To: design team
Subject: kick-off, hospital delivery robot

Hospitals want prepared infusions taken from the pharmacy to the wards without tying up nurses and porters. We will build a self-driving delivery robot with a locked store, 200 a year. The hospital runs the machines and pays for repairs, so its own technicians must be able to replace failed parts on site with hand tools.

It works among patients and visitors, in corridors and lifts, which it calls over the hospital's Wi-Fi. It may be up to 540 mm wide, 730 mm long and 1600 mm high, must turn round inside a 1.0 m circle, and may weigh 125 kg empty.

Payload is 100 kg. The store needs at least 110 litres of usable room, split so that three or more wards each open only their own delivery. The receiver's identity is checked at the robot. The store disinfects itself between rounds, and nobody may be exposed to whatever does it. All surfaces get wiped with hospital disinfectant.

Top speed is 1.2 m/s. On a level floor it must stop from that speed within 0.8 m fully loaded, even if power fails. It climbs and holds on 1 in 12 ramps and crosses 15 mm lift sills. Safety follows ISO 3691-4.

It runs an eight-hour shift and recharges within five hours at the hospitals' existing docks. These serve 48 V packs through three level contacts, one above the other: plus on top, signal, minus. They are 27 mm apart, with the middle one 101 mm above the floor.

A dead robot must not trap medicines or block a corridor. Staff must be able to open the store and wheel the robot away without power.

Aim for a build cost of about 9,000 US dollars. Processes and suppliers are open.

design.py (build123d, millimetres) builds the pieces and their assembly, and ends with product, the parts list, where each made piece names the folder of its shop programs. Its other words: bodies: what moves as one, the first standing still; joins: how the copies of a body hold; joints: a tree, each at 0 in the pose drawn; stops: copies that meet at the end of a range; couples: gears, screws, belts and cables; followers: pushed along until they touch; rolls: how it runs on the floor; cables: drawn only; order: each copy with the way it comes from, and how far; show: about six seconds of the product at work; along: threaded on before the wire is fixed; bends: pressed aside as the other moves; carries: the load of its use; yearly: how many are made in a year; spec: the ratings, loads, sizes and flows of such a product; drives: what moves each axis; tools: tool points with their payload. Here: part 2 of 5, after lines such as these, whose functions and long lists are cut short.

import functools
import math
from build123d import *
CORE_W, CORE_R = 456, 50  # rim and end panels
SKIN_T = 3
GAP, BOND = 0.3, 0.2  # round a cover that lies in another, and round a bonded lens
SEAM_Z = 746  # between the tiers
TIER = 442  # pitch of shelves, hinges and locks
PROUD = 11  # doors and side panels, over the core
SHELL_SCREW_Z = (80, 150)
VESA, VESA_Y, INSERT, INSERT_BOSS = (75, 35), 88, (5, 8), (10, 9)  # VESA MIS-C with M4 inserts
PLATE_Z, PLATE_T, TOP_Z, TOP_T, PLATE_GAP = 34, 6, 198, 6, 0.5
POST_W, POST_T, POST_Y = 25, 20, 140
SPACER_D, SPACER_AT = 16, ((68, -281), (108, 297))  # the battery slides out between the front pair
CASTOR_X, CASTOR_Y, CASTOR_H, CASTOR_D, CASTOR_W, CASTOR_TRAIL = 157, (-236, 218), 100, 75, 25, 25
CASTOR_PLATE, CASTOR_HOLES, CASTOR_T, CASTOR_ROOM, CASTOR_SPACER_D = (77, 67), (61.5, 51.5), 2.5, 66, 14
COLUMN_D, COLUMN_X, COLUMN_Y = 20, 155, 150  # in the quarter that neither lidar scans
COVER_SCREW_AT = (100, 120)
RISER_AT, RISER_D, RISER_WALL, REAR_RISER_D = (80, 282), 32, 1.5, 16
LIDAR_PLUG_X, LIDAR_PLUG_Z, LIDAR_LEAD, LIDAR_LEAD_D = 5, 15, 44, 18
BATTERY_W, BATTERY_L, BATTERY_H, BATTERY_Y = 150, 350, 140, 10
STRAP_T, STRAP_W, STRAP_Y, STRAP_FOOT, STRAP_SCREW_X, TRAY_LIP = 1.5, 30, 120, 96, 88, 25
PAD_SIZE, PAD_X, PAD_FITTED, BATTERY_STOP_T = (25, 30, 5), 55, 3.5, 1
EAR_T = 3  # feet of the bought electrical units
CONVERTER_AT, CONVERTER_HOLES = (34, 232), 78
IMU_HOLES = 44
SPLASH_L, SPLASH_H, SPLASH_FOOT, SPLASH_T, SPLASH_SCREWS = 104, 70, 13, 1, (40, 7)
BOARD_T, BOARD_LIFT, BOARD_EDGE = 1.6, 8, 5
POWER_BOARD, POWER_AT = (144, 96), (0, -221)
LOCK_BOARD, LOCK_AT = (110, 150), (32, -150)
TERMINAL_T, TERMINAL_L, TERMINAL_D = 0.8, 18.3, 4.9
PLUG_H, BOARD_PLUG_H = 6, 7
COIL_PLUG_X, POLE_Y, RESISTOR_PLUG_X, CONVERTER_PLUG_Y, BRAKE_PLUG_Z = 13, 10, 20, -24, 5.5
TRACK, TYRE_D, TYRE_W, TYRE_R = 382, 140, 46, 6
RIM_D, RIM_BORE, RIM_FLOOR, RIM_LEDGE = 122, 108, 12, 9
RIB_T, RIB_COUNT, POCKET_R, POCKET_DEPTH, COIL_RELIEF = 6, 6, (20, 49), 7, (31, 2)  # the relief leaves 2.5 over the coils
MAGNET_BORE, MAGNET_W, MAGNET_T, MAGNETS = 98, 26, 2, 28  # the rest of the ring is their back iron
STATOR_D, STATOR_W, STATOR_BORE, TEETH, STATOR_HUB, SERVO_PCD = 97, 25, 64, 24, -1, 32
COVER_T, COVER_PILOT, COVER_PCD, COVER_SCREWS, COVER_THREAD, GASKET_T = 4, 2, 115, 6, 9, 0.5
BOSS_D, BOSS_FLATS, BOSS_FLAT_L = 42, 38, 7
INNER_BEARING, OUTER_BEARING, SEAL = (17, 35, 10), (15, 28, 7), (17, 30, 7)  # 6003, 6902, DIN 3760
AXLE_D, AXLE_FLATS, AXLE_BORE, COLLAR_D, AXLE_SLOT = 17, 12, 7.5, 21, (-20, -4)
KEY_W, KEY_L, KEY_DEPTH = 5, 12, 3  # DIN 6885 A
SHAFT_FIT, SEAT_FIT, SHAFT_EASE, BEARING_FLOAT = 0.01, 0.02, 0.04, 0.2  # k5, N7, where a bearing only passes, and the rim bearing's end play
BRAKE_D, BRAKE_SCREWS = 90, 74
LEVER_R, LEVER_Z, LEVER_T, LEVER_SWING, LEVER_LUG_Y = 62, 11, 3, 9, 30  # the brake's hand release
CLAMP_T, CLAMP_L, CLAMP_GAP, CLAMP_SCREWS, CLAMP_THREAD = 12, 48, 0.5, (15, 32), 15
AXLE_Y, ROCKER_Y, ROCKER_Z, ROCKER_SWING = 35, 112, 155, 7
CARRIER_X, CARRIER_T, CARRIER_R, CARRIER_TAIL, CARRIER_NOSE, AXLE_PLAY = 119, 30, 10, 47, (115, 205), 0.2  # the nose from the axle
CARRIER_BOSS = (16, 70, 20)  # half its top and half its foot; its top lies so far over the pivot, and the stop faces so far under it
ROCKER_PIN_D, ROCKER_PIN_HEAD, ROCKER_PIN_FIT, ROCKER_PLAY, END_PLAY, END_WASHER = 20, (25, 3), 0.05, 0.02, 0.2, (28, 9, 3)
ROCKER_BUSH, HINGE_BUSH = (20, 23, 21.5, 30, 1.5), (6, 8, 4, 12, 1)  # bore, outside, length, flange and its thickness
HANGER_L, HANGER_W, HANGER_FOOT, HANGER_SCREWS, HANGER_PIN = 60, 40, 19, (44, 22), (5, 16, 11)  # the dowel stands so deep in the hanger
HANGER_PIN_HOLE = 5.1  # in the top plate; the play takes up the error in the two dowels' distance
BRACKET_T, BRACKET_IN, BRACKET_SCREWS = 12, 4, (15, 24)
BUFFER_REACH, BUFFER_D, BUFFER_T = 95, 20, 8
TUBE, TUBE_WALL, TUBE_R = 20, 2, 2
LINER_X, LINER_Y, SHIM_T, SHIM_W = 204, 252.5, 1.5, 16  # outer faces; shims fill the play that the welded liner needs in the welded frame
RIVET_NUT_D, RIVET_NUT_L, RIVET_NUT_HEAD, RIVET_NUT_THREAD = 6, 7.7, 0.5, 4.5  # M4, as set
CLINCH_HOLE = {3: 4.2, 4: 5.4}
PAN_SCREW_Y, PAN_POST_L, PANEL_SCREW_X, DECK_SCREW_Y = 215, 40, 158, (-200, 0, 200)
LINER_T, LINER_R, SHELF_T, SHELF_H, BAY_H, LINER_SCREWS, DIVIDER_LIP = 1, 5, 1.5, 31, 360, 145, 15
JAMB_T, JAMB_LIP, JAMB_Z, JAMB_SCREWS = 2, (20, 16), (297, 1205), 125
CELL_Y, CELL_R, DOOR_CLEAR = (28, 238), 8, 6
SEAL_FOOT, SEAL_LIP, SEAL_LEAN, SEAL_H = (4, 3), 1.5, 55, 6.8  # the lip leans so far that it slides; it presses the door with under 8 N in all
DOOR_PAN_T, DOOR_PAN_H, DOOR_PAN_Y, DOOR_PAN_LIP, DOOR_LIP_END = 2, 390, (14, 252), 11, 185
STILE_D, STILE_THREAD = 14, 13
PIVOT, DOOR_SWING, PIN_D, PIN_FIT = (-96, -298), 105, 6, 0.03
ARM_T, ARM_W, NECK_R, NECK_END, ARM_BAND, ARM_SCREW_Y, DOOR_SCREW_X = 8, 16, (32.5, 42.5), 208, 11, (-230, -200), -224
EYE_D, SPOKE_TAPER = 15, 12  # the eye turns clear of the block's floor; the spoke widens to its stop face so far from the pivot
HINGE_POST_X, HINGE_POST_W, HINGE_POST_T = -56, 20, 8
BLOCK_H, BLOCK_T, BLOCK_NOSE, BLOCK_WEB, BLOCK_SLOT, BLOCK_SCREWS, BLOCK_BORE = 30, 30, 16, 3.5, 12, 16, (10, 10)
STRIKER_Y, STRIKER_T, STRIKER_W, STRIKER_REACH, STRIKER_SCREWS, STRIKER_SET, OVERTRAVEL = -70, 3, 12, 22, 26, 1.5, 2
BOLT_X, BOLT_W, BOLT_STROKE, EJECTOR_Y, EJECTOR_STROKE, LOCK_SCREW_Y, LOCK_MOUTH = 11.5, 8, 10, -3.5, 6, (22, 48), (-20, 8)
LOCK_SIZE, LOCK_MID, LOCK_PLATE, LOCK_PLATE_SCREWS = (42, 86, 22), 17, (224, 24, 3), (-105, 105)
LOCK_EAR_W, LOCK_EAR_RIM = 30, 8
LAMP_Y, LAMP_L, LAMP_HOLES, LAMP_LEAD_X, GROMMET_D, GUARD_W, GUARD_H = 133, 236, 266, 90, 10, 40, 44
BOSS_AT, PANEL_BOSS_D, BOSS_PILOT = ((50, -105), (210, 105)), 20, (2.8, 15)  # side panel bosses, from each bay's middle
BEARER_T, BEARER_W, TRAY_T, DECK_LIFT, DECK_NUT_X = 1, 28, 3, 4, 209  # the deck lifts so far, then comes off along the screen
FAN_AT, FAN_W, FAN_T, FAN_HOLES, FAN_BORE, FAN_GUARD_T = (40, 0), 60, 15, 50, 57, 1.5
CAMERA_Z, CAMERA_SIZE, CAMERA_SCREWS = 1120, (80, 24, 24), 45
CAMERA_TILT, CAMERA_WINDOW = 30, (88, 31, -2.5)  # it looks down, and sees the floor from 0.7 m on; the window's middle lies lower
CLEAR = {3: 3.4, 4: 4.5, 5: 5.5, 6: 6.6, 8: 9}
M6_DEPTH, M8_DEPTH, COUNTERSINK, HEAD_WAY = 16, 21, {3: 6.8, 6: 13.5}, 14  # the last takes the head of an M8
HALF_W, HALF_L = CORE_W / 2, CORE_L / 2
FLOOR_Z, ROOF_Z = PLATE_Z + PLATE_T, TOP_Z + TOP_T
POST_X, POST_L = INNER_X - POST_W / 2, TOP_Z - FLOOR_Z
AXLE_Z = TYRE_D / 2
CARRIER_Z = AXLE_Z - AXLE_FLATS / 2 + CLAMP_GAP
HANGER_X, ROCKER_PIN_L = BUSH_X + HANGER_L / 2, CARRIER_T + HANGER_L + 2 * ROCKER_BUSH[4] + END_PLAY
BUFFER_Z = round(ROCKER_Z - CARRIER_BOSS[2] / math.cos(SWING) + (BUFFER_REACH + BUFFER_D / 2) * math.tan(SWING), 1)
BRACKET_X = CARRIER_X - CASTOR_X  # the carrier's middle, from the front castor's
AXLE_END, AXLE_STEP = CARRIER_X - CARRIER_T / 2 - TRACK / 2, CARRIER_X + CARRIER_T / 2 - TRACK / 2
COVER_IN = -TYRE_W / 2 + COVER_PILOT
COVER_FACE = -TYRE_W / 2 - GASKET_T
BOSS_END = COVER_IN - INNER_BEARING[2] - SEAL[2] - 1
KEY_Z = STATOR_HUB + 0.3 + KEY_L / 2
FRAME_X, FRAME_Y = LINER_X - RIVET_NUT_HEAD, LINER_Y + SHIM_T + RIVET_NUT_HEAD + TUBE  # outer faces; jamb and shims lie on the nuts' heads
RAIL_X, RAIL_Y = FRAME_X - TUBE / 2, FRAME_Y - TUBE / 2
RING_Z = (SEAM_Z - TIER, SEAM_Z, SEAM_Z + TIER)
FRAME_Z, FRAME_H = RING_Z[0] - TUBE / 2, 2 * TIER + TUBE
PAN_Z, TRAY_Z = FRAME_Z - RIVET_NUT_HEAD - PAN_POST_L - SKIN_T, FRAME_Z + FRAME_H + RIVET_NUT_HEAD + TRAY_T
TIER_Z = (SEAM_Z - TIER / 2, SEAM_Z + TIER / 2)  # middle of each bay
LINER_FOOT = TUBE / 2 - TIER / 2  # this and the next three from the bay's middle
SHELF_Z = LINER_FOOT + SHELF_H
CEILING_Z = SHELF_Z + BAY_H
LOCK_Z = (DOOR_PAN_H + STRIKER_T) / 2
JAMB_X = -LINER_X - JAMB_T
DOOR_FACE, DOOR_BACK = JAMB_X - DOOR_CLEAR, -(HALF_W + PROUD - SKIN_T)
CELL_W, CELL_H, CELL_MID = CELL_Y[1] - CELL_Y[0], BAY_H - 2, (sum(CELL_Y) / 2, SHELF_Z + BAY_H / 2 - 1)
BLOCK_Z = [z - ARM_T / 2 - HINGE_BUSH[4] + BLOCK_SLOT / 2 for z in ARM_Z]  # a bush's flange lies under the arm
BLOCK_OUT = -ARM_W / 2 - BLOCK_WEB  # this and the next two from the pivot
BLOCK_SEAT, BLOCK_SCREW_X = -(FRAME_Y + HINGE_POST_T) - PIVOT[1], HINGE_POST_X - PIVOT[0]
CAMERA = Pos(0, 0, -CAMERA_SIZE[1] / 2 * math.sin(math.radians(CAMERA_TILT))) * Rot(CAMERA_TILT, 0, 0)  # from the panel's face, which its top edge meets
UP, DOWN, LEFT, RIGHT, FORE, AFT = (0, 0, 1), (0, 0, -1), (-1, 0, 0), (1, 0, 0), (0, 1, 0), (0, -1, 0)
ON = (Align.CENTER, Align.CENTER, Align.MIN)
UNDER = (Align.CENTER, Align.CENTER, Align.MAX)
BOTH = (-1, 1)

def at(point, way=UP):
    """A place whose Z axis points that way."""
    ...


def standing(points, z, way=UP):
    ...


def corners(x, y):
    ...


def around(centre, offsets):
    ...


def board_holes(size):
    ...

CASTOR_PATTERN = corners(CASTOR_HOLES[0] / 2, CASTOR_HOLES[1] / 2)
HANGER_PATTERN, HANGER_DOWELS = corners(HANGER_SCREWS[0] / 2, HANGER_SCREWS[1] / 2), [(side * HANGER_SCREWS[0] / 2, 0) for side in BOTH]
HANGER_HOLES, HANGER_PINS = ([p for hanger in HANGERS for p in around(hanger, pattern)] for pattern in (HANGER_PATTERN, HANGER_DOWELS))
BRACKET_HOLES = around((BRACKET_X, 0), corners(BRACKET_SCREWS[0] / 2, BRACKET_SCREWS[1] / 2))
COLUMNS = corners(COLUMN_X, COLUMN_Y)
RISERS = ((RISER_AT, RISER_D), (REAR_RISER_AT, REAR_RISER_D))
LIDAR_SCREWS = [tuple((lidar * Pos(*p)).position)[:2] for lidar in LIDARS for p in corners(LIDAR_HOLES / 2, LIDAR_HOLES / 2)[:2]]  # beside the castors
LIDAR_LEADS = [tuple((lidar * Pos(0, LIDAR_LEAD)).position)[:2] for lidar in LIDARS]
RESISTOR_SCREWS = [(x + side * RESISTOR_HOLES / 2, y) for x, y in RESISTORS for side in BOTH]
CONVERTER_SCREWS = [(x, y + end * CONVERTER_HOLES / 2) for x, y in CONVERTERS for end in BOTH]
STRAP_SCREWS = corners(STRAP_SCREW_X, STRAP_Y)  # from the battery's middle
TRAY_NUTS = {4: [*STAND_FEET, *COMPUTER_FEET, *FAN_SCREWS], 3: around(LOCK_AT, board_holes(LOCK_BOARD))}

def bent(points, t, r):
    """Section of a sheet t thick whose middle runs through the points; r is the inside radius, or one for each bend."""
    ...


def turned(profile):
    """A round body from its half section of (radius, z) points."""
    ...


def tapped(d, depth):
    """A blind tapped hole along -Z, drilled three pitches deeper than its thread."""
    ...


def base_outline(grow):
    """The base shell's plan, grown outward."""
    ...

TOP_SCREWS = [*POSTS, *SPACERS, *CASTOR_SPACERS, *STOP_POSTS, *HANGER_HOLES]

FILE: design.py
def make_top_plate():
    with BuildPart() as plate:
        extrude(base_outline(-SKIN_T - PLATE_GAP), amount=TOP_T)
        with Locations((0, 0, TOP_T)):
            with Locations(TOP_SCREWS):
                CounterSinkHole(CLEAR[6] / 2, COUNTERSINK[6] / 2, counter_sink_angle=90)
            for d, places in (
                (CLEAR[8], COLUMNS),
                (CLEAR[3], LIDAR_SCREWS),
                (LIDAR_LEAD_D, LIDAR_LEADS),
                (HANGER_PIN_HOLE, HANGER_PINS),
                *[(d + 0.1, [centre]) for centre, d in RISERS],
                (4, [*corners(*COVER_SCREW_AT), (-IMU_HOLES / 2, 0), (IMU_HOLES / 2, 0), *RESISTOR_SCREWS]),  # tapped
            ):
                with Locations(places):
                    Hole(d / 2)
    return plate.part


def make_base_post():
    """Joins the plates, and takes the base shell on its +X face."""
    with BuildPart() as post:
        Box(POST_W, POST_T, POST_L, align=ON)
        with Locations(at((0, 0, 0), DOWN), at((0, 0, POST_L))):
            add(tapped(6, M6_DEPTH), mode=Mode.SUBTRACT)
        with Locations([at((POST_W / 2, 0, z - FLOOR_Z), RIGHT) for z in SHELL_SCREW_Z]):
            add(tapped(4, 11), mode=Mode.SUBTRACT)
    return post.part


def pillar(d, length, thread, depth):
    """A round spacer, chamfered and tapped at both ends."""
    with BuildPart() as spacer:
        Cylinder(d / 2, length, align=ON)
        chamfer(spacer.edges().filter_by(GeomType.CIRCLE), 0.5)
        with Locations(at((0, 0, 0), DOWN), at((0, 0, length))):
            add(tapped(thread, depth), mode=Mode.SUBTRACT)
    return spacer.part


def make_plate_spacer():
    return pillar(SPACER_D, POST_L, 6, M6_DEPTH)


def make_castor_spacer():
    return pillar(CASTOR_SPACER_D, TOP_Z - CASTOR_H, 6, M6_DEPTH)


def make_cabinet_post():
    return pillar(COLUMN_D, FRAME_Z - ROOF_Z, 8, M8_DEPTH)


def riser_tube(d):
    with BuildPart() as tube:
        Cylinder(d / 2, PAN_Z + 2 * SKIN_T - TOP_Z, align=ON)
        Hole(d / 2 - RISER_WALL)
    return tube.part


def make_riser_tube():
    return riser_tube(RISER_D)


def make_rear_riser():
    return riser_tube(REAR_RISER_D)


def make_splash_guard():
    """A wall between a wheel and the electrics; its foot points along +Y, to the dry side."""
    with BuildPart() as guard:
        extrude(Plane.YZ * bent([(-SPLASH_T / 2, SPLASH_H), (-SPLASH_T / 2, SPLASH_T / 2), (SPLASH_FOOT, SPLASH_T / 2)], SPLASH_T, SPLASH_T), amount=SPLASH_L / 2, both=True)
        with Locations([(side * SPLASH_SCREWS[0], SPLASH_SCREWS[1]) for side in BOTH]):
            Hole(CLEAR[4] / 2, 2 * SPLASH_T)
    return guard.part


def make_battery_tray():
    y, z = (BATTERY_L + STRAP_T) / 2, STRAP_T / 2
    with BuildPart() as tray:
        extrude(Plane.YZ * bent([(-y, TRAY_LIP), (-y, z), (BATTERY_L / 2 - 2, z)], STRAP_T, STRAP_T), amount=BATTERY_W / 2 - 5, both=True)
        with BuildSketch():  # wings under the straps' feet
            with GridLocations(0, 2 * STRAP_Y, 1, 2):
                RectangleRounded(2 * STRAP_FOOT, STRAP_W, 3)
            with Locations(STRAP_SCREWS):
                Circle(CLEAR[4] / 2, mode=Mode.SUBTRACT)
        extrude(amount=STRAP_T)
    return tray.part


def make_battery_stop():
    """Lies under the converters, and is set against the battery in its slots; without it the battery slides out to the front."""
    y, z, far = BATTERY_Y + (BATTERY_L + BATTERY_STOP_T) / 2, BATTERY_STOP_T / 2, CONVERTER_AT[1] + CONVERTER_HOLES / 2 + 8
    with BuildPart() as stop:
        extrude(Plane.YZ * bent([(y, TRAY_LIP), (y, z), (far, z)], BATTERY_STOP_T, BATTERY_STOP_T), amount=BATTERY_W / 2 - 10, both=True)
        with BuildSketch():
            with Locations(CONVERTER_SCREWS):
                SlotOverall(CLEAR[4] + 4, CLEAR[4], rotation=90)
        extrude(amount=BATTERY_STOP_T, mode=Mode.SUBTRACT)
    return stop.part


def make_battery_strap():
    x, low, high = BATTERY_W / 2 + STRAP_T * 1.5, STRAP_T / 2, BATTERY_H + PAD_FITTED + STRAP_T / 2
    with BuildPart() as strap:
        extrude(
            Plane.XZ * bent([(-STRAP_FOOT, low), (-x, low), (-x, high), (x, high), (x, low), (STRAP_FOOT, low)], STRAP_T, STRAP_T),
            amount=STRAP_W / 2, both=True,
        )
        with GridLocations(2 * STRAP_SCREW_X, 0, 2, 1):
            Hole(CLEAR[4] / 2, 2 * STRAP_T)
    return strap.part


# ---------------------------------------------------------------- rockers


def carrier_outline():
    """Seen from the side, from the axle: the axle's seat, the pad for the castor, two stop faces and the pivot's boss."""
    y, z, (top, foot, rise) = ROCKER_Y - AXLE_Y, ROCKER_Z - AXLE_Z, CARRIER_BOSS
    low, pad = CARRIER_Z - AXLE_Z, CASTOR_H + BRACKET_T - AXLE_Z
    with BuildSketch() as outline:
        Polygon(
            (-CARRIER_TAIL, low), (CARRIER_TAIL, low), (CARRIER_NOSE[0], pad), (CARRIER_NOSE[1], pad), (CARRIER_NOSE[1], z - rise), (y + foot, z - rise),
            (y + top, z + rise), (y - top, z + rise), (y - foot, z - rise), (-CARRIER_TAIL, z - rise), align=None,
        )
        ends = outline.vertices().group_by(Axis.X)
        fillet([vertex for group in ends[1:-1] for vertex in group], CARRIER_R)
        fillet([*ends[0], *ends[-1]], CARRIER_R / 2)
    return outline.sketch


CLAMP_HOLES = corners(CLAMP_SCREWS[0] / 2, CLAMP_SCREWS[1] / 2)
PAD_HOLES = around((-BRACKET_X, CASTOR_Y[1] - AXLE_Y), BRACKET_HOLES)


def make_carrier():
    """The rocker's beam, alike on both sides. Origin: on the axle's line, midway through the thickness."""
    with BuildPart() as carrier:
        extrude(Plane.YZ * carrier_outline(), amount=CARRIER_T / 2, both=True)
        Box(CARRIER_T, AXLE_D + AXLE_PLAY, AXLE_FLATS, mode=Mode.SUBTRACT)  # takes the axle by its flats
        with Locations(at((0, ROCKER_Y - AXLE_Y, ROCKER_Z - AXLE_Z), RIGHT)):
            Hole(ROCKER_PIN_D / 2)
        chamfer([e for e in carrier.edges().filter_by(GeomType.CIRCLE) if e.is_closed], 0.5)
        with Locations(standing(CLAMP_HOLES, CARRIER_Z - AXLE_Z, DOWN) + standing(PAD_HOLES, CASTOR_H + BRACKET_T - AXLE_Z, DOWN)):
            add(tapped(6, CLAMP_THREAD), mode=Mode.SUBTRACT)
        with Locations([at((0, end * BRAKE_SCREWS / 2, 0), RIGHT) for end in BOTH]):
            Hole(CLEAR[5] / 2)
    return carrier.part


def rocker_pin_profile():
    """From the tip: the journal, the length that is pressed into the carrier, and the head, whose underside is z = 0."""
    run, tight, head = (ROCKER_PIN_D - ROCKER_PLAY) / 2, (ROCKER_PIN_D + ROCKER_PIN_FIT) / 2, ROCKER_PIN_HEAD[0] / 2
    return [(run - 1, ROCKER_PIN_L), (run, ROCKER_PIN_L - 1), (run, CARRIER_T), (tight, CARRIER_T - 0.5), (tight, 0), (head, 0)]


def make_rocker_pin():
    head, high = ROCKER_PIN_HEAD[0] / 2, ROCKER_PIN_HEAD[1]
    with BuildPart() as pin:
        add(turned([(0, ROCKER_PIN_L), *rocker_pin_profile(), (head, 0.5 - high), (head - 0.5, -high), (0, -high)]))
        with Locations((0, 0, ROCKER_PIN_L)):
            add(tapped(8, M6_DEPTH), mode=Mode.SUBTRACT)
    return pin.part


def make_rocker_hanger():
    """Hangs over the line between tyre and castor, so that its bushes bear no tilt. Origin: the middle of its bore."""
    top = TOP_Z - ROCKER_Z
    with BuildPart() as hanger:
        with Locations((0, 0, top)):
            Box(HANGER_L, HANGER_W, top + HANGER_FOOT, align=UNDER)
        with Locations(at((0, 0, 0), RIGHT)):
            Hole(ROCKER_BUSH[1] / 2)
        chamfer(hanger.edges().filter_by(GeomType.CIRCLE), 0.5)
        with Locations(standing(HANGER_PATTERN, top)):
            add(tapped(6, M6_DEPTH), mode=Mode.SUBTRACT)
        with Locations(standing(HANGER_DOWELS, top)):
            Hole((HANGER_PIN[0] - PIN_FIT) / 2, HANGER_PIN[2])
    return hanger.part


def make_castor_bracket():
    """Carries the front castor out beside the carrier; origin: on the castor's axis, on its plate."""
    start = BRACKET_X - CARRIER_T / 2 - BRACKET_IN
    with BuildPart() as bracket:
        with BuildSketch():
            with Locations((start, 0)):
                RectangleRounded(CASTOR_PLATE[0] / 2 + 2 - start, CASTOR_PLATE[1] + 4, 6, align=(Align.MIN, Align.CENTER))
            with Locations(CASTOR_PATTERN):  # tapped
                Circle(3, mode=Mode.SUBTRACT)
        extrude(amount=BRACKET_T)
        with Locations(standing(BRACKET_HOLES, 0, DOWN)):
            CounterSinkHole(CLEAR[6] / 2, COUNTERSINK[6] / 2, counter_sink_angle=90)
    return bracket.part


def make_axle_clamp():
    with BuildPart() as clamp:
        with BuildSketch():
            RectangleRounded(CARRIER_T, CLAMP_L, 3)
            with GridLocations(*CLAMP_SCREWS, 2, 2):
                Circle(CLEAR[6] / 2, mode=Mode.SUBTRACT)
        extrude(amount=-CLAMP_T)
    return clamp.part


def ring(outside, bore, height):
    with BuildPart() as body:
        Cylinder(outside / 2, height, align=ON)
        Hole(bore / 2)
    return body.part


@functools.cache
def plug():
    """A keyed plug in its socket, standing on z = 0."""
    with BuildPart() as body:
        Box(10, 8, PLUG_H / 2, align=ON)
        Box(8, 6, PLUG_H, align=ON)
        with Locations((0, 4, 0)):
            Box(3, 2, PLUG_H - 1, align=ON)  # key and latch
    return body.part


def make_stop_post():
    """Hangs from the top plate, with a buffer under it; z = 0 is its lower end."""
    length = TOP_Z - BUFFER_Z - BUFFER_T
    with BuildPart() as post:
        Cylinder(BUFFER_D / 2, length, align=ON)
        chamfer(post.edges().filter_by(GeomType.CIRCLE), 0.5)
        with Locations((0, 0, length)):
            add(tapped(6, M6_DEPTH), mode=Mode.SUBTRACT)
    return post.part


def make_buffer():
    with BuildPart() as buffer:
        Cylinder(BUFFER_D / 2, BUFFER_T, align=ON)
    return buffer.part


# ---------------------------------------------------------------- hub motor
# Z is the axle, z = 0 the tyre's middle, and -X is up.


def make_tyre():
    with BuildPart() as tyre:
        Cylinder(TYRE_D / 2, TYRE_W)
        fillet(tyre.edges().filter_by(GeomType.CIRCLE), TYRE_R)
        Hole(RIM_D / 2 + 0.03)
    return tyre.part


def rim_profile():
    """The outside, and the bore from its mouth."""
    r, w, bore, seat, floor = RIM_D / 2, TYRE_W / 2, RIM_BORE / 2, (OUTER_BEARING[1] - SEAT_FIT) / 2, RIM_FLOOR + OUTER_BEARING[2]
    relief = OUTER_BEARING[1] / 2 - 2
    return [(r - 1, w), (r, w - 1), (r, -w)], [
        (bore + 0.5, -w), (bore, 0.5 - w), (bore, RIM_LEDGE), (bore - 3, RIM_LEDGE), (bore - 3, RIM_FLOOR),
        (seat + 0.5, RIM_FLOOR), (seat, RIM_FLOOR + 0.5), (seat, floor), (relief, floor), (relief, floor + 1),
    ]


def rim_pockets():
    with BuildSketch() as pockets:
        Circle(POCKET_R[1])
        Circle(POCKET_R[0], mode=Mode.SUBTRACT)
        with PolarLocations(RIM_D / 4, RIB_COUNT):
            Rectangle(RIM_D / 2, RIB_T, mode=Mode.SUBTRACT)
        fillet(pockets.vertices(), 5.5)
    return pockets.sketch


def make_wheel_rim():
    """A cup with a ledge for the magnet ring and a ribbed end wall round the bearing seat."""
    outside, bore = rim_profile()
    with BuildPart() as rim:
        add(turned([(0, TYRE_W / 2), *outside, *bore, (0, bore[-1][1])]))
        extrude(Pos(0, 0, RIM_FLOOR) * rim_pockets(), amount=POCKET_DEPTH, dir=UP, mode=Mode.SUBTRACT)
        with Locations((0, 0, RIM_FLOOR)):  # the ribs stand back from the coils' end turns
            add(ring(2 * POCKET_R[1], 2 * COIL_RELIEF[0], COIL_RELIEF[1]), mode=Mode.SUBTRACT)
        with Locations(at((0, 0, -TYRE_W / 2), DOWN)):
            with PolarLocations(COVER_PCD / 2, COVER_SCREWS):
                add(tapped(3, COVER_THREAD), mode=Mode.SUBTRACT)
    return rim.part


def cover_profile():
    """Pilot, boss and flange, and the bore from the bearing's side."""
    r, pilot, boss, back = RIM_D / 2, RIM_BORE / 2 - 0.02, BOSS_D / 2, COVER_FACE - COVER_T
    seat, seal, step = (INNER_BEARING[1] - SEAT_FIT) / 2, (SEAL[1] - SEAT_FIT) / 2, COVER_IN - INNER_BEARING[2]
    return (
        [(pilot - 0.5, COVER_IN), (pilot, COVER_IN - 0.5), (pilot, COVER_FACE), (r, COVER_FACE)],
        [(boss - 0.5, BOSS_END), (boss, BOSS_END + 0.5), (boss, back), (r - 0.5, back), (r, back + 0.5)],
        [(seat + 0.5, COVER_IN), (seat, COVER_IN - 0.5), (seat, step), (seal, step), (seal, BOSS_END + 0.5), (seal + 0.5, BOSS_END)],
    )


def make_wheel_cover():
    """Piloted in the rim; its boss holds bearing and seal, and drives the brake disc by two flats."""
    pilot, boss, bore = cover_profile()
    with BuildPart() as cover:
        add(turned([*pilot, *boss[::-1], *bore[::-1]]))
        with Locations([((BOSS_FLATS + 10) / 2 * side, 0, BOSS_END) for side in BOTH]):
            Box(10, BOSS_D, BOSS_FLAT_L, align=ON, mode=Mode.SUBTRACT)
        with PolarLocations(COVER_PCD / 2, COVER_SCREWS):
            Hole(CLEAR[3] / 2)
    return cover.part


def make_cover_gasket():
    with BuildPart() as gasket:
        add(ring(RIM_D, RIM_BORE + 0.2, GASKET_T))
        with PolarLocations(COVER_PCD / 2, COVER_SCREWS):
            Hole(CLEAR[3] / 2)
    return gasket.part


def axle_profile():
    """From each end to the collar. The cover's bearing locates the wheel; the rim's slides on the nose."""
    r, eased, collar, nose = (AXLE_D + SHAFT_FIT) / 2, (AXLE_D - SHAFT_EASE) / 2, COLLAR_D / 2, (OUTER_BEARING[0] - SHAFT_FIT) / 2
    seat, step, tip = COVER_IN - INNER_BEARING[2], RIM_FLOOR - BEARING_FLOAT, RIM_FLOOR + OUTER_BEARING[2]
    return (
        [(eased - 1, AXLE_END), (eased, AXLE_END + 1), (eased, seat - 0.5), (r, seat), (r, COVER_IN), (collar, COVER_IN)],
        [(nose - 0.5, tip), (nose, tip - 0.5), (nose, step), (r - 0.3, step), (r, step - 0.3), (r, STATOR_HUB), (collar, STATOR_HUB)],
    )


def make_axle():
    """The cable enters by a slot in the collar, where it is potted, and leaves through the bore."""
    r, (inboard, outboard) = AXLE_D / 2, axle_profile()
    with BuildPart() as axle:
        add(turned([(0, AXLE_END), *inboard, *outboard[::-1], (0, outboard[0][1])]))
        with Locations((0, 0, AXLE_END)):
            Cylinder(AXLE_BORE / 2, AXLE_SLOT[0] + AXLE_BORE - AXLE_END, align=ON, mode=Mode.SUBTRACT)
            with GridLocations(AXLE_FLATS + 10, 0, 2, 1):
                Box(10, COLLAR_D, AXLE_STEP - AXLE_END, align=ON, mode=Mode.SUBTRACT)
        with BuildSketch(Plane.YZ.offset(AXLE_BORE / 2)):
            with Locations((0, sum(AXLE_SLOT) / 2)):
                SlotOverall(AXLE_SLOT[1] - AXLE_SLOT[0], AXLE_BORE, rotation=90)
        extrude(amount=-COLLAR_D, mode=Mode.SUBTRACT)
        with BuildSketch(Plane.YZ.offset(KEY_DEPTH - r)):
            with Locations((0, KEY_Z)):
                SlotOverall(KEY_L, KEY_W, rotation=90)
        extrude(amount=-KEY_W, mode=Mode.SUBTRACT)
    return axle.part


STACK_Z = RIM_LEDGE - MAGNET_W / 2  # middle of the laminations
SERVO_SOCKET = (-14, STATOR_HUB - 7)  # up from the axis, and along it
SERVO_SCREWS = [tuple(place.position)[:2] for place in PolarLocations(SERVO_PCD / 2, 3)]


def make_stator():
    with BuildPart() as stator:
        with BuildSketch(Plane.XY.offset(STACK_Z)):
            Circle(STATOR_D / 2)
            with PolarLocations(STATOR_D / 2, TEETH, 180 / TEETH):
                Rectangle(4, 2.5, mode=Mode.SUBTRACT)
        extrude(amount=STATOR_W / 2, both=True)
        with Locations((0, 0, STACK_Z)):  # end turns of the coils
            with PolarLocations(STATOR_D / 2 - 8, TEETH):
                Box(11, 8, STATOR_W + 6)
        with Locations((0, 0, STATOR_HUB)):
            Cylinder(STATOR_BORE / 2, STATOR_W, align=UNDER, mode=Mode.SUBTRACT)
            Cylinder(15, RIM_FLOOR - STATOR_HUB - 1, align=ON)
        Hole(AXLE_D / 2)
        with Locations([at((x, y, STATOR_HUB), DOWN) for x, y in SERVO_SCREWS]):
            Hole(1.5, 7)
        with Locations((KEY_DEPTH - AXLE_D / 2, 0, 0)):
            Box(KEY_W + 0.2, KEY_W, 2 * STATOR_W, align=(Align.MAX, Align.CENTER, Align.CENTER), mode=Mode.SUBTRACT)
    return stator.part


def make_servo_board():
    """Drive electronics on the stator's web, with the cable's socket and the encoder's head."""
    with BuildPart() as board:
        with Locations((0, 0, STATOR_HUB - BOARD_T)):
            add(ring(STATOR_BORE - 2, COLLAR_D + 2, BOARD_T))
            with Locations(SERVO_SCREWS):
                Hole(CLEAR[3] / 2)
            with PolarLocations(24, 6, 20, 130):
                Box(8, 6, 2.3, align=UNDER)  # bridge transistors
            with Locations((0, -23)):
                Box(6, 5, STATOR_HUB - BOARD_T - COVER_IN - 4, align=UNDER)
            with Locations((SERVO_SOCKET[0] - 4, 0)):
                Box(10, 12, STATOR_HUB - BOARD_T - SERVO_SOCKET[1], align=UNDER)
    return board.part


def make_magnet_ring():
    with BuildPart() as rotor:
        add(ring(RIM_BORE - 0.06, MAGNET_BORE, MAGNET_W))
        with PolarLocations(MAGNET_BORE / 2, MAGNETS):
            Box(2 * MAGNET_T, 1, MAGNET_W, align=ON, mode=Mode.SUBTRACT)
    return rotor.part


def make_encoder_ring():
    return ring(52, 40, 3)


def bearing_ring(size, outer):
    bore, outside, width = size
    middle = bore + 0.32 * (outside - bore)
    return ring(outside, middle + 0.1, width) if outer else ring(middle, bore, width)


def make_shaft_seal():
    bore, outside, width = SEAL[0] / 2, SEAL[1] / 2, SEAL[2]
    return turned(
        [(bore + 1, 0), (outside, 0), (outside, width), (outside - 1.5, width), (outside - 1.5, 1.5), (bore + 2.5, 1.5), (bore + 2.5, width - 1), (bore, width - 2)]
    )


def make_key():
    with BuildPart() as key:
        with BuildSketch(Plane.YZ):
            SlotOverall(KEY_L, KEY_W, rotation=90)
        extrude(amount=-KEY_W)
    return key.part


DISC_T, ARMATURE_T, AIR_GAP, BRAKE_FLANGE_T = BOSS_FLAT_L - 1, 4, 0.2, 3


def make_brake_body():
    """Magnet, armature and friction flange, tied by three sleeves, with a lug on each side for the release cable's sheath; z = 0 lies on the carrier."""
    disc = BOSS_END - AXLE_STEP + 0.5
    with BuildPart() as brake:
        Cylinder(BRAKE_D / 2, disc - ARMATURE_T - AIR_GAP, align=ON)
        with Locations([(-LEVER_R - 5, end * LEVER_LUG_Y, 0) for end in BOTH]):
            Box(LEVER_R - 25, 4, LEVER_Z + LEVER_T + 2, align=(Align.MIN, Align.CENTER, Align.MIN))
        with Locations((0, 0, LEVER_Z - 0.1)):  # room for the release ring
            add(ring(BRAKE_D + 6, BRAKE_D - 3.8, disc - LEVER_Z), mode=Mode.SUBTRACT)
        with Locations(at((-LEVER_R, 0, LEVER_Z + LEVER_T / 2), FORE)):
            Hole(1)
        Hole(AXLE_D / 2 + 5)
        for z, t in ((disc - ARMATURE_T, ARMATURE_T), (disc + DISC_T, BRAKE_FLANGE_T)):
            with Locations((0, 0, z)):
                add(ring(BRAKE_D - 2, BOSS_D + 3, t))
        with PolarLocations(BRAKE_D / 2 - 5.5, 3):
            Cylinder(3, disc + DISC_T, align=ON)
        with Locations(Plane((1 - BRAKE_D / 2, 0, BRAKE_PLUG_Z), UP, LEFT).location):
            add(plug())
        with Locations([at((0, end * BRAKE_SCREWS / 2, 0), DOWN) for end in BOTH]):
            Hole(2.5, 12)
    return brake.part

def make_brake_lever():
    """Turned either way, its ramps draw the armature off the disc, and the brake's springs turn it back; the ramps are left off"""
    with BuildPart() as lever:
        with BuildSketch(Plane.XY.offset(LEVER_Z)):
            Circle(BRAKE_D / 2 + 2)
            with Locations((-LEVER_R / 2, 0)):
                SlotCenterToCenter(LEVER_R, 8)
            Circle(BRAKE_D / 2 - 1.8, mode=Mode.SUBTRACT)
        extrude(amount=LEVER_T)
    return lever.part


def make_brake_disc():
    with BuildPart() as disc:
        Cylinder(BRAKE_D / 2 - 10, DISC_T, align=ON)
        with BuildSketch():
            Circle(BOSS_D / 2 + 0.1)
            Rectangle(BOSS_FLATS + 0.1, 2 * BOSS_D, mode=Mode.INTERSECT)
        extrude(amount=DISC_T, mode=Mode.SUBTRACT)
    return disc.part


# ---------------------------------------------------------------- cabinet frame and store


def frame_tube(length, nuts):
    """Square tube along Z about its middle, with a hole for a rivet nut at each (face's normal, z)."""
    with BuildPart() as tube:
        with BuildSketch():
            RectangleRounded(TUBE, TUBE, TUBE_R)
            Rectangle(TUBE - 2 * TUBE_WALL, TUBE - 2 * TUBE_WALL, mode=Mode.SUBTRACT)
        extrude(amount=length / 2, both=True)
        for way, z in nuts:
            with Locations(at(Vector(way) * TUBE / 2 + Vector(0, 0, z), way)):
                Hole(RIVET_NUT_D / 2, TUBE_WALL + 1)
    return tube.part


def in_both_tiers(offset):
    return [z + side * offset for z in TIER_Z for side in BOTH]


def make_upright():
    return frame_tube(FRAME_H, [*[(FORE, z - SEAM_Z) for z in in_both_tiers(LINER_SCREWS)], *[(LEFT, z - SEAM_Z) for z in in_both_tiers(JAMB_SCREWS)]])


def make_end_rail():
    return frame_tube(2 * (FRAME_X - TUBE), [(AFT, side * PANEL_SCREW_X) for side in BOTH])


def make_side_rail():
    """+X is outward and +Y is up."""
    return frame_tube(2 * (FRAME_Y - TUBE), [*[(RIGHT, y) for y in (*DECK_SCREW_Y, STRIKER_Y, -STRIKER_Y)], *[(FORE, end * PAN_SCREW_Y) for end in BOTH]])


def make_bottom_rail():
    return frame_tube(2 * (FRAME_Y - TUBE), [(AFT, end * PAN_SCREW_Y) for end in BOTH])


def make_cross_rail():
    """Between the bottom rails; it stands on two cabinet posts."""
    with BuildPart() as rail:
        add(frame_tube(2 * (FRAME_X - TUBE), []))
        for way, d in ((AFT, CLEAR[8]), (FORE, HEAD_WAY)):  # the post's screw, and the way in for its head
            with Locations([at(Vector(way) * TUBE / 2 + Vector(0, 0, end * COLUMN_X), way) for end in BOTH]):
                Hole(d / 2, TUBE_WALL + 1)
    return rail.part


def make_hinge_post():
    with BuildPart() as post:
        Box(HINGE_POST_W, HINGE_POST_T, FRAME_H)
        with Locations([at((0, 0, z + side * BLOCK_SCREWS / 2 - SEAM_Z), AFT) for z in BLOCK_Z for side in BOTH]):
            Hole(2.5, HINGE_POST_T)  # tapped M5
    return post.part


def make_liner_wall():
    """Back and ends of one bay; this and the next three have z = 0 at the bay's middle."""
    x, y = LINER_X - LINER_T / 2, LINER_Y - LINER_T / 2
    with BuildPart() as wall:
        extrude(Pos(0, 0, LINER_FOOT) * bent([(-LINER_X, -y), (x, -y), (x, y), (-LINER_X, y)], LINER_T, LINER_R), amount=CEILING_Z - LINER_FOOT, dir=UP)
        with Locations([at((side * RAIL_X, end * y, up * LINER_SCREWS), FORE) for side, end in corners(1, 1) for up in BOTH]):
            Hole(CLEAR[4] / 2, LINER_T)
        with Locations([at((x, end * across, z), RIGHT) for across, z in BOSS_AT for end in BOTH]):
            Hole(2, LINER_T)
    return wall.part


def make_liner_floor():
    top, back, side = SHELF_Z - SHELF_T / 2, LINER_X - LINER_T, LINER_Y - LINER_T
    x0, x1, y = -LINER_X + SHELF_T / 2, back - SHELF_T / 2, side - SHELF_T / 2
    with BuildPart() as floor:
        extrude(Plane.XZ * bent([(x0, LINER_FOOT), (x0, top), (x1, top), (x1, LINER_FOOT)], SHELF_T, SHELF_T), amount=side - LINER_R, both=True)
        # the front flange runs on to both walls, and is welded to them
        extrude(Plane.XZ * bent([(x0, LINER_FOOT), (x0, top), (x0 + 2 * SHELF_T, top)], SHELF_T, SHELF_T), amount=side, both=True)
        extrude(
            Plane.YZ.offset(-LINER_T / 2) * bent([(-y, LINER_FOOT), (-y, top), (y, top), (y, LINER_FOOT)], SHELF_T, SHELF_T),
            amount=LINER_X - LINER_R - 1, both=True,
        )
    return floor.part


def make_liner_roof():
    with BuildPart() as roof:
        with BuildSketch(Plane.XY.offset(CEILING_Z)) as plan:
            Rectangle(2 * LINER_X, 2 * LINER_Y)
            fillet(plan.vertices().group_by(Axis.X)[-1], LINER_R + LINER_T)
            with Locations(corners(LAMP_HOLES / 2, LAMP_Y)):
                Circle(CLINCH_HOLE[3] / 2, mode=Mode.SUBTRACT)
            with Locations([(LAMP_LEAD_X, end * LAMP_Y) for end in BOTH]):
                Circle(GROMMET_D / 2, mode=Mode.SUBTRACT)
        extrude(amount=SHELF_T)
    return roof.part


def make_divider():
    low, high = SHELF_Z + LINER_T / 2, CEILING_Z - LINER_T / 2
    with BuildPart() as divider:
        extrude(Plane.YZ * bent([(DIVIDER_LIP, low), (0, low), (0, high), (DIVIDER_LIP, high)], LINER_T, 2 * LINER_T), amount=LINER_X - LINER_T, both=True)
    return divider.part


def make_lamp_guard():
    """Hangs under the lamp by the lamp's own screws; z = 0 lies on the lamp's feet."""
    x, end, top, low = LAMP_L / 2 + 4, LAMP_HOLES / 2 + 7, -LINER_T / 2, LINER_T / 2 - GUARD_H
    with BuildPart() as guard:
        extrude(Plane.XZ * bent([(-end, top), (-x, top), (-x, low), (x, low), (x, top), (end, top)], LINER_T, 2 * LINER_T), amount=GUARD_W / 2, both=True)
        with GridLocations(LAMP_HOLES, 0, 2, 1):
            Hole(CLEAR[3] / 2, 2 * LINER_T)
        with BuildSketch(Plane.XY.offset(-GUARD_H)):
            with GridLocations(LAMP_L / 3 - 2, 18, 3, 2):
                SlotOverall(LAMP_L / 3 - 10, 10)
        extrude(amount=LINER_T, mode=Mode.SUBTRACT)
    return guard.part


JAMB_HOLES = [
    *[(end * RAIL_Y, z) for end in BOTH for z in in_both_tiers(JAMB_SCREWS)],
    *[(y, SEAM_Z) for y in DECK_SCREW_Y if y],
    *[(end * STRIKER_Y, z) for z in RING_Z[1:] for end in BOTH],  # over each bolt: these hold the lock plates' ears, and take a pull on a locked door
]
LOCK_HOLES = [end * (STRIKER_Y + y) for end in (1, -1) for y in LOCK_SCREW_Y]
LOCK_NUTS = [(y, z + LOCK_Z) for z in TIER_Z for y in LOCK_PLATE_SCREWS]


def make_jamb():
    """The face that the four doors shut on, with a sill and a head; origin: the robot's."""
    x, low, high = JAMB_X + JAMB_T / 2, JAMB_Z[0] + JAMB_T / 2, JAMB_Z[1] - JAMB_T / 2
    section = bent([(-LINER_X - JAMB_LIP[0], low), (x, low), (x, high), (-LINER_X - JAMB_LIP[1], high)], JAMB_T, JAMB_T)
    with BuildPart() as jamb:
        extrude(Plane.XZ * section, amount=FRAME_Y, both=True)
        with BuildSketch(Plane.YZ.offset(JAMB_X)):
            with Locations([(end * CELL_MID[0], z + CELL_MID[1]) for z in TIER_Z for end in BOTH]):
                RectangleRounded(CELL_W, CELL_H, CELL_R)
            with Locations([(end * (STRIKER_Y + LOCK_MID), z + LOCK_Z) for z in TIER_Z for end in BOTH]):  # the locks come out through these
                RectangleRounded(LOCK_SIZE[1] + 2, LOCK_SIZE[2] + 1, 1)
            with Locations(JAMB_HOLES):
                Circle(CLEAR[4] / 2)
            with Locations(LOCK_NUTS):
                Circle(CLINCH_HOLE[4] / 2)
            with Locations([(y, RING_Z[2]) for y in DECK_SCREW_Y]):  # round the deck's standoffs
                Circle(5)
        extrude(amount=JAMB_T, mode=Mode.SUBTRACT)
    return jamb.part


def make_lock_plate():
    """Carries a tier's two locks, and hangs on the frame by two ears. With its doors open, four screws free it, and it draws the locks out with their leads."""
    rail = TIER / 2 - LOCK_Z
    with BuildPart() as plate:
        with BuildSketch() as outline:
            Rectangle(*LOCK_PLATE[:2])
            with GridLocations(-2 * STRIKER_Y, 0, 2, 1):
                Rectangle(LOCK_EAR_W, rail + LOCK_EAR_RIM, align=(Align.CENTER, Align.MIN))
            fillet(outline.vertices(), 3)
            with Locations([(end * (STRIKER_Y + sum(LOCK_MOUTH) / 2), 0) for end in BOTH]):
                SlotOverall(LOCK_MOUTH[1] - LOCK_MOUTH[0] + 3, STRIKER_T + 3, mode=Mode.SUBTRACT)
            with Locations([(y, 0) for y in (*LOCK_HOLES, *LOCK_PLATE_SCREWS)] + [(end * STRIKER_Y, rail) for end in BOTH]):
                Circle(CLEAR[4] / 2, mode=Mode.SUBTRACT)
        extrude(amount=LOCK_PLATE[2])
    return plate.part


def seal_cone(root):
    """What a face of the gasket's lip encloses; it starts on the foot, so far from the cell's edge."""
    with BuildPart() as cone:
        for z in (SEAL_FOOT[1], SEAL_H):
            out = root + (z - SEAL_FOOT[1]) * math.tan(math.radians(SEAL_LEAN))
            with BuildSketch(Plane.XY.offset(z)):
                RectangleRounded(CELL_W + 2 * out, CELL_H + 2 * out, CELL_R + out)
        loft(ruled=True)
    return cone.part


def make_door_gasket():
    """A thin lip on a bonded foot keeps the ultraviolet light in. With the ejector it loads the bolt by 21 N, which takes 6 to 10 N to draw."""
    with BuildPart() as gasket:
        add(seal_cone(SEAL_FOOT[0]))
        add(seal_cone(SEAL_FOOT[0] - SEAL_LIP), mode=Mode.SUBTRACT)
        with BuildSketch():
            RectangleRounded(CELL_W + 2 * SEAL_FOOT[0], CELL_H + 2 * SEAL_FOOT[0], CELL_R + SEAL_FOOT[0])
            RectangleRounded(CELL_W, CELL_H, CELL_R, mode=Mode.SUBTRACT)
        extrude(amount=SEAL_FOOT[1])
    return gasket.part


def make_panel_boss():
    length = -DOOR_BACK - LINER_X
    with BuildPart() as boss:
        Cylinder(PANEL_BOSS_D / 2, length, align=ON)
        Hole(BOSS_PILOT[0] / 2, BOSS_PILOT[1])  # pilot for a 3.5 thread-forming screw
    return boss.part


def make_electronics_tray():
    with BuildPart() as tray:
        with BuildSketch():
            RectangleRounded(2 * FRAME_X - 4, 2 * FRAME_Y - 4, 8)
            with BuildSketch(mode=Mode.PRIVATE) as grille:
                with GridLocations(9, 0, 6, 1):
                    Rectangle(6, FAN_BORE)
                Circle(FAN_BORE / 2, mode=Mode.INTERSECT)
            with Locations(FAN_AT):
                add(grille.sketch, mode=Mode.SUBTRACT)
            with Locations(corners(RAIL_X, PAN_SCREW_Y)):
                Circle(CLEAR[4] / 2, mode=Mode.SUBTRACT)
            for d, places in TRAY_NUTS.items():
                with Locations(places):
                    Circle(CLINCH_HOLE[d] / 2, mode=Mode.SUBTRACT)
        extrude(amount=TRAY_T)
    return tray.part


def make_camera_holder():
    """A tilted cup, bonded behind the front panel by its flange; z = 0 is the panel's face, and +Z looks out."""
    width, height, depth = CAMERA_SIZE
    with BuildPart() as holder:
        with BuildSketch(Plane(CAMERA).offset(-depth - SKIN_T)):
            SlotOverall(width + 6, height + 6)
        extrude(amount=2 * depth)
        with BuildSketch(Plane.XY.offset(-2 * SKIN_T)):
            with Locations((0, CAMERA_WINDOW[2])):
                SlotOverall(CAMERA_WINDOW[0] + 16, CAMERA_WINDOW[1] + 16)
        extrude(amount=SKIN_T)
        split(bisect_by=Plane.XY.offset(-SKIN_T), keep=Keep.BOTTOM)
        with BuildSketch(Plane(CAMERA).offset(-depth)):
            SlotOverall(width + 2 * GAP, height + 2 * GAP)
        extrude(amount=2 * depth, mode=Mode.SUBTRACT)
        with Locations(CAMERA):
            with GridLocations(CAMERA_SCREWS, 0, 2, 1):
                Hole(CLEAR[3] / 2)
            with Locations((0, height / 2, 7 - depth)):  # way for the plug
                Box(14, 10, 10, mode=Mode.SUBTRACT)
    return holder.part


# ---------------------------------------------------------------- door frames and hinges


def make_door_pan():
    """Of a rear door, in the robot's X and Y; turned over, of a front door. Bonded to the skin by four lips, it makes a box that doesn't twist."""
    face, back, z = DOOR_FACE - DOOR_PAN_T / 2, DOOR_BACK + DOOR_PAN_T / 2, (DOOR_PAN_H - DOOR_PAN_T) / 2
    near, far, relief = -DOOR_PAN_Y[0] - DOOR_PAN_T / 2, -DOOR_PAN_Y[1] + DOOR_PAN_T / 2, 2.5 * DOOR_PAN_T
    plan = [(back, far - DOOR_PAN_LIP), (back, far), (face, far), (face, near), (back, near), (back, near + DOOR_PAN_LIP)]
    edge = [(back, -z - DOOR_PAN_LIP), (back, -z), (face, -z), (face, z), (back, z), (back, z + DOOR_PAN_LIP)]
    with BuildPart() as pan:
        extrude(bent(plan, DOOR_PAN_T, DOOR_PAN_T), amount=DOOR_PAN_H / 2 - relief, both=True)
        extrude(Plane.XZ.offset(sum(DOOR_PAN_Y) / 2) * bent(edge, DOOR_PAN_T, DOOR_PAN_T), amount=(DOOR_PAN_Y[1] - DOOR_PAN_Y[0]) / 2 - relief, both=True)
        with Locations([(DOOR_BACK, -DOOR_LIP_END, side * z) for side in BOTH]):  # no lips beside the hinge arms
            Box(2 * DOOR_PAN_T, DOOR_PAN_Y[1] - DOOR_LIP_END - relief, 2 * DOOR_PAN_LIP, align=(Align.MIN, Align.MAX, Align.CENTER), mode=Mode.SUBTRACT)
        with Locations([(DOOR_SCREW_X, y) for y in ARM_SCREW_Y]):
            Hole(CLEAR[5] / 2)
        with Locations([(DOOR_SCREW_X, STRIKER_Y + end * STRIKER_SCREWS / 2) for end in BOTH]):
            Hole(CLINCH_HOLE[4] / 2)
    return pan.part


def make_door_stile():
    """Two of them stand between a pan's flanges, and take the hinge arms' screws."""
    return pillar(STILE_D, DOOR_PAN_H - 2 * DOOR_PAN_T, 5, STILE_THREAD)


def make_hinge_arm():
    """A gooseneck that carries the door round the end panel's edge; origin: the pivot."""
    rest = 180 - DOOR_SWING  # wide open, its spoke lies on the block's floor
    centre = (CORE_R - HALF_W - PIVOT[0], CORE_R - HALF_L - PIVOT[1])
    outside = CORE_R + PROUD - SKIN_T - 2
    x, y, end = centre[0] - outside, centre[1] - outside, ARM_SCREW_Y[1] + 10 - PIVOT[1]
    spoke = ((0, EYE_D), (SPOKE_TAPER, ARM_W), (NECK_R[1] + ARM_W, ARM_W))  # distance from the pivot, and width
    with BuildPart() as arm:
        with BuildSketch() as neck:
            Circle(NECK_R[1])
            Circle(NECK_R[0], mode=Mode.SUBTRACT)
            Polygon((0, 0), *[tuple(Vector(2 * NECK_R[1], 0).rotate(Axis.Z, a))[:2] for a in (rest, 135, 180, NECK_END)], align=None, mode=Mode.INTERSECT)
            Polygon(*[(out, side * width / 2) for side in BOTH for out, width in spoke[::-side]], rotation=rest, align=None)
            Circle(NECK_R[1], mode=Mode.INTERSECT)
            add(bent([(-NECK_R[0] - 1.5, y + ARM_BAND / 2), (x + ARM_BAND / 2, y + ARM_BAND / 2), (x + ARM_BAND / 2, end - 10)], ARM_BAND, outside - ARM_BAND))
            Polygon((0, 0), *[tuple(Vector(2 * NECK_R[1], 0).rotate(Axis.Z, a))[:2] for a in (NECK_END, NECK_END + 20)], align=None, mode=Mode.SUBTRACT)
            Circle(EYE_D / 2)
            with Locations((x, end)):
                RectangleRounded(2 * ARM_BAND, ARM_SCREW_Y[1] - ARM_SCREW_Y[0] + 20, 3, align=(Align.MIN, Align.MAX))
            roots = ((-NECK_R[1], y + ARM_BAND), (0, NECK_R[0]), (x + ARM_BAND, ARM_SCREW_Y[0] - 10 - PIVOT[1]))
            fillet([neck.vertices().sort_by_distance(root)[0] for root in roots], 2.5)
            Circle(HINGE_BUSH[1] / 2, mode=Mode.SUBTRACT)
            with Locations([(DOOR_SCREW_X - PIVOT[0], v - PIVOT[1]) for v in ARM_SCREW_Y]):
                Circle(CLEAR[5] / 2, mode=Mode.SUBTRACT)
        extrude(neck.sketch, amount=ARM_T / 2, both=True)
    return arm.part


def make_hinge_block():
    """A clevis whose floor stops the door; its step lies on the hinge post. Origin: the pivot."""
    step, inner = BLOCK_SCREW_X - HINGE_POST_W / 2, BLOCK_OUT + BLOCK_T
    with BuildPart() as block:
        with Locations((-BLOCK_NOSE, BLOCK_OUT, 0)):
            Box(BLOCK_NOSE + step + HINGE_POST_W, BLOCK_T, BLOCK_H, align=(Align.MIN, Align.MIN, Align.CENTER))
        with Locations((step, BLOCK_SEAT, 0)):
            Box(HINGE_POST_W, BLOCK_T, BLOCK_H, align=(Align.MIN, Align.MIN, Align.CENTER), mode=Mode.SUBTRACT)
        with BuildSketch(Plane.XZ.offset(-inner)):
            with Locations((-BLOCK_NOSE / 2, 0)):
                SlotOverall(4 * BLOCK_NOSE, BLOCK_SLOT)
        extrude(amount=BLOCK_T - BLOCK_WEB, mode=Mode.SUBTRACT)
        Hole((PIN_D - PIN_FIT) / 2)
        with Locations([at((BLOCK_SCREW_X, BLOCK_OUT, side * BLOCK_SCREWS / 2), AFT) for side in BOTH]):
            CounterBoreHole(CLEAR[5] / 2, BLOCK_BORE[0] / 2, BLOCK_BORE[1])
    return block.part


def make_striker():
    """A notched tongue with a ramp that lifts the bolt; origin: the back of the lock plate, on the tongue's middle."""
    half, foot, hook, heel = STRIKER_W / 2, DOOR_SCREW_X - JAMB_X, BOLT_X + BOLT_W / 2 + 0.1, BOLT_X - BOLT_W / 2 - OVERTRAVEL
    with BuildPart() as striker:
        with BuildSketch():
            with Locations((foot, 0)):
                RectangleRounded(15, STRIKER_SCREWS + 16, 3)
            Polygon(
                (foot, -half), (STRIKER_REACH, -half), (STRIKER_REACH, 0), (STRIKER_REACH - 4, half), (hook, half), (hook, 0.5),
                (heel, 0.5), (heel, half), (foot, half), align=None,
            )
            with Locations([(foot, end * STRIKER_SCREWS / 2) for end in BOTH]):  # set here so that the door lies flush as the bolt drops
                SlotOverall(CLEAR[4] + 2 * STRIKER_SET, CLEAR[4], mode=Mode.SUBTRACT)
        extrude(amount=STRIKER_T / 2, both=True)
    return striker.part


def bare_board(size):
    with BuildPart() as board:
        with BuildSketch():
            RectangleRounded(*size, 3)
            with Locations(board_holes(size)):
                Circle(1.6, mode=Mode.SUBTRACT)
        extrude(amount=BOARD_T)
    return board.part


def make_power_board():
    """This board and the next are drawn bare: their parts and sockets stand in their layouts"""
    return bare_board(POWER_BOARD)


def make_lock_board():
    return bare_board(LOCK_BOARD)


# ---------------------------------------------------------------- bought parts

CAP_HEAD = {3: 5.5, 4: 7, 5: 8.5, 6: 10, 8: 13}
BUTTON_HEAD = {3: (5.7, 1.65), 3.5: (6.6, 2.6), 4: (7.6, 2.2), 5: (9.5, 2.75), 6: (10.5, 3.3)}


def with_socket(body, d, top, depth):
    with BuildPart() as screw:
        add(body)
        with BuildSketch(Plane.XY.offset(top)):
            RegularPolygon(0.35 * d, 6)
        extrude(amount=-depth, mode=Mode.SUBTRACT)
    return screw.part


@functools.cache
def cap_screw(d, length):
    r = CAP_HEAD[d] / 2
    return with_socket(turned([(0, -length), (d / 2, -length), (d / 2, 0), (r, 0), (r, d), (0, d)]), d, d, d / 2)


@functools.cache
def button_screw(d, length):
    across, high = BUTTON_HEAD[d]
    return with_socket(
        turned(
            [(0, -length), (d / 2, -length), (d / 2, 0), (across / 2, 0), (across / 2, 0.2 * high), (0.4 * across, 0.65 * high), (0.22 * across, high), (0, high)]
        ),
        d, high, 0.6 * high,
    )


@functools.cache
def flat_screw(d, length):
    r = 1.12 * d
    return with_socket(turned([(0, -length), (d / 2, -length), (d / 2, d / 2 - r), (r, 0), (0, 0)]), d, 0, 0.4 * d)


@functools.cache
def nut(d, flats, height):
    with BuildPart() as body:
        with BuildSketch():
            RegularPolygon(flats / 2, 6, major_radius=False)
            Circle(d / 2, mode=Mode.SUBTRACT)
        extrude(amount=height)
    return body.part


STUD_L = {3: 6, 4: 8}


@functools.cache
def standoff(d, length):
    """Hexagon standoff: its stud goes down from z = 0, and its top is tapped."""
    with BuildPart() as body:
        with BuildSketch():
            RegularPolygon({3: 2.75, 4: 3.5}[d], 6, major_radius=False)
        extrude(amount=length)
        Cylinder(d / 2, STUD_L[d], align=UNDER)
        with Locations((0, 0, length)):
            Hole(d / 2, STUD_L[d])
    return body.part


@functools.cache
def rivet_nut():
    """Its head lies on z = 0; the bulge that setting raises behind the wall is left off"""
    r, bore, start = RIVET_NUT_D / 2, 2.2, RIVET_NUT_THREAD - RIVET_NUT_L
    return turned([(bore, RIVET_NUT_HEAD), (r + 0.45, RIVET_NUT_HEAD), (r + 0.45, 0), (r, 0), (r, -RIVET_NUT_L), (2, -RIVET_NUT_L), (2, start), (bore, start)])


@functools.cache
def clinch_nut(d):
    across, high = {3: (6.3, 1.5), 4: (7.9, 2)}[d]
    return turned([(d / 2, high), (across / 2, high), (across / 2, 0), (CLINCH_HOLE[d] / 2, 0), (CLINCH_HOLE[d] / 2, -0.9), (d / 2, -0.9)])


def make_insert():
    """Drawn at its hole's size, without the knurl that melts into the wall"""
    r, length = INSERT[0] / 2, INSERT[1]
    return turned([(2, 0), (r, 0), (r, -length), (2, -length)])


def make_ring_terminal():
    """The wire leaves along -X."""
    with BuildPart() as terminal:
        with BuildSketch():
            Circle(4.25)
            Rectangle(TERMINAL_L / 2, 4, align=(Align.MAX, Align.CENTER))
            Circle(2.15, mode=Mode.SUBTRACT)
        extrude(amount=TERMINAL_T)
        with Locations(at((-TERMINAL_L, 0, TERMINAL_D / 2), RIGHT)):
            Cylinder(TERMINAL_D / 2, 10.5, align=ON)
    return terminal.part


def flanged_bush(size):
    bore, outside, length, flange, t = size
    r, end = bore / 2 + 0.02, t - length
    return turned([(r, t), (flange / 2, t), (flange / 2, 0), (outside / 2, 0), (outside / 2, end + 0.5), (outside / 2 - 0.3, end), (r, end)])


def make_shim():
    """Its slot opens along +X."""
    with BuildPart() as shim:
        with BuildSketch():
            RectangleRounded(SHIM_W, SHIM_W, 1)
            with Locations((SHIM_W / 2, 0)):
                SlotCenterToCenter(SHIM_W, CLEAR[4], mode=Mode.SUBTRACT)
        extrude(amount=SHIM_T)
    return shim.part


def dowel(d, length):
    r, edge = d / 2, d / 10
    return turned([(0, 0), (r - edge, 0), (r, edge), (r, length - edge), (r - edge, length), (0, length)])


def make_axle_sleeve():
    """Lines the axle's bore, and flares where the cable bends."""
    r = AXLE_BORE / 2
    return turned([(r - 0.8, 14), (r, 14), (r, 0), (r + 1.5, 0), (r + 1.5, -1.5), (r + 0.3, -1.5), (r - 0.8, 4)])


CASTOR_AXLE = Location((0, -CASTOR_TRAIL, CASTOR_D / 2 - CASTOR_H), (0, 90, 0))
CROWN_Z, FORK_W = -CASTOR_T - 9, 32


def make_castor_plate():
    with BuildPart() as plate:
        with BuildSketch():
            RectangleRounded(*CASTOR_PLATE, 6)
            with GridLocations(*CASTOR_HOLES, 2, 2):
                Circle(CLEAR[6] / 2, mode=Mode.SUBTRACT)
        extrude(amount=-CASTOR_T)
        under = CROWN_Z - CASTOR_T - 0.1  # upper race, and the king pin riveted under the fork
        add(turned([(0, -CASTOR_T), (18, -CASTOR_T), (23, CROWN_Z + 4.6), (5, CROWN_Z + 4.6), (5, under), (7.5, under), (5, under - 2.5), (0, under - 2.5)]))
    return plate.part


def make_castor_fork():
    x, z = (FORK_W + CASTOR_T) / 2, CROWN_Z - CASTOR_T / 2
    with BuildPart() as fork:
        extrude(Plane.XZ * bent([(-x, -CASTOR_H), (-x, z), (x, z), (x, -CASTOR_H)], CASTOR_T, 4), amount=CASTOR_D, both=True)
        with BuildSketch(Plane.YZ):
            Polygon(
                (-25, CROWN_Z), (-CASTOR_TRAIL - 10, CASTOR_D / 2 - CASTOR_H + 2), (-CASTOR_TRAIL + 6, CASTOR_D / 2 - CASTOR_H - 8),
                (25, CROWN_Z - 9), (25, CROWN_Z), align=None,
            )
            with Locations((-CASTOR_TRAIL, CASTOR_D / 2 - CASTOR_H)):
                Circle(10.5)
        extrude(amount=CASTOR_D, both=True, mode=Mode.INTERSECT)
        with Locations((0, 0, CROWN_Z)):  # lower race
            Cone(25, 23, 4.5, align=ON)
            Hole(5.1, 10)
        with Locations(CASTOR_AXLE):
            Cylinder(4, FORK_W + 2 * CASTOR_T)
            with Locations([at((0, 0, side * (FORK_W / 2 + CASTOR_T)), (0, 0, side)) for side in BOTH]):
                add(nut(4, 13, 5))
    return fork.part


def make_castor_wheel():
    with BuildPart() as wheel:
        with Locations(CASTOR_AXLE):
            Cylinder(CASTOR_D / 2, CASTOR_W)
            fillet(wheel.edges().filter_by(GeomType.CIRCLE), 4)
            with Locations((0, 0, -CASTOR_W / 2), (0, 0, CASTOR_W / 2)):
                Cylinder(CASTOR_D / 3, 12, mode=Mode.SUBTRACT)
            Cylinder(9, FORK_W - 0.4)
            Hole(4.05)
    return wheel.part


def case(width, length, height, r=3):
    with BuildPart() as body:
        with BuildSketch():
            RectangleRounded(width, length, r)
        extrude(amount=height)
    return body.part


def footed(body, width, length, holes):
    """A unit on a foot plate with M4 clearance holes."""
    with BuildPart() as unit:
        add(case(width, length, EAR_T))
        add(body)
        with Locations(holes):
            Hole(CLEAR[4] / 2)
    return unit.part


def plugged(body, places):
    with BuildPart() as unit:
        add(body)
        with Locations(places):
            add(plug())
    return unit.part
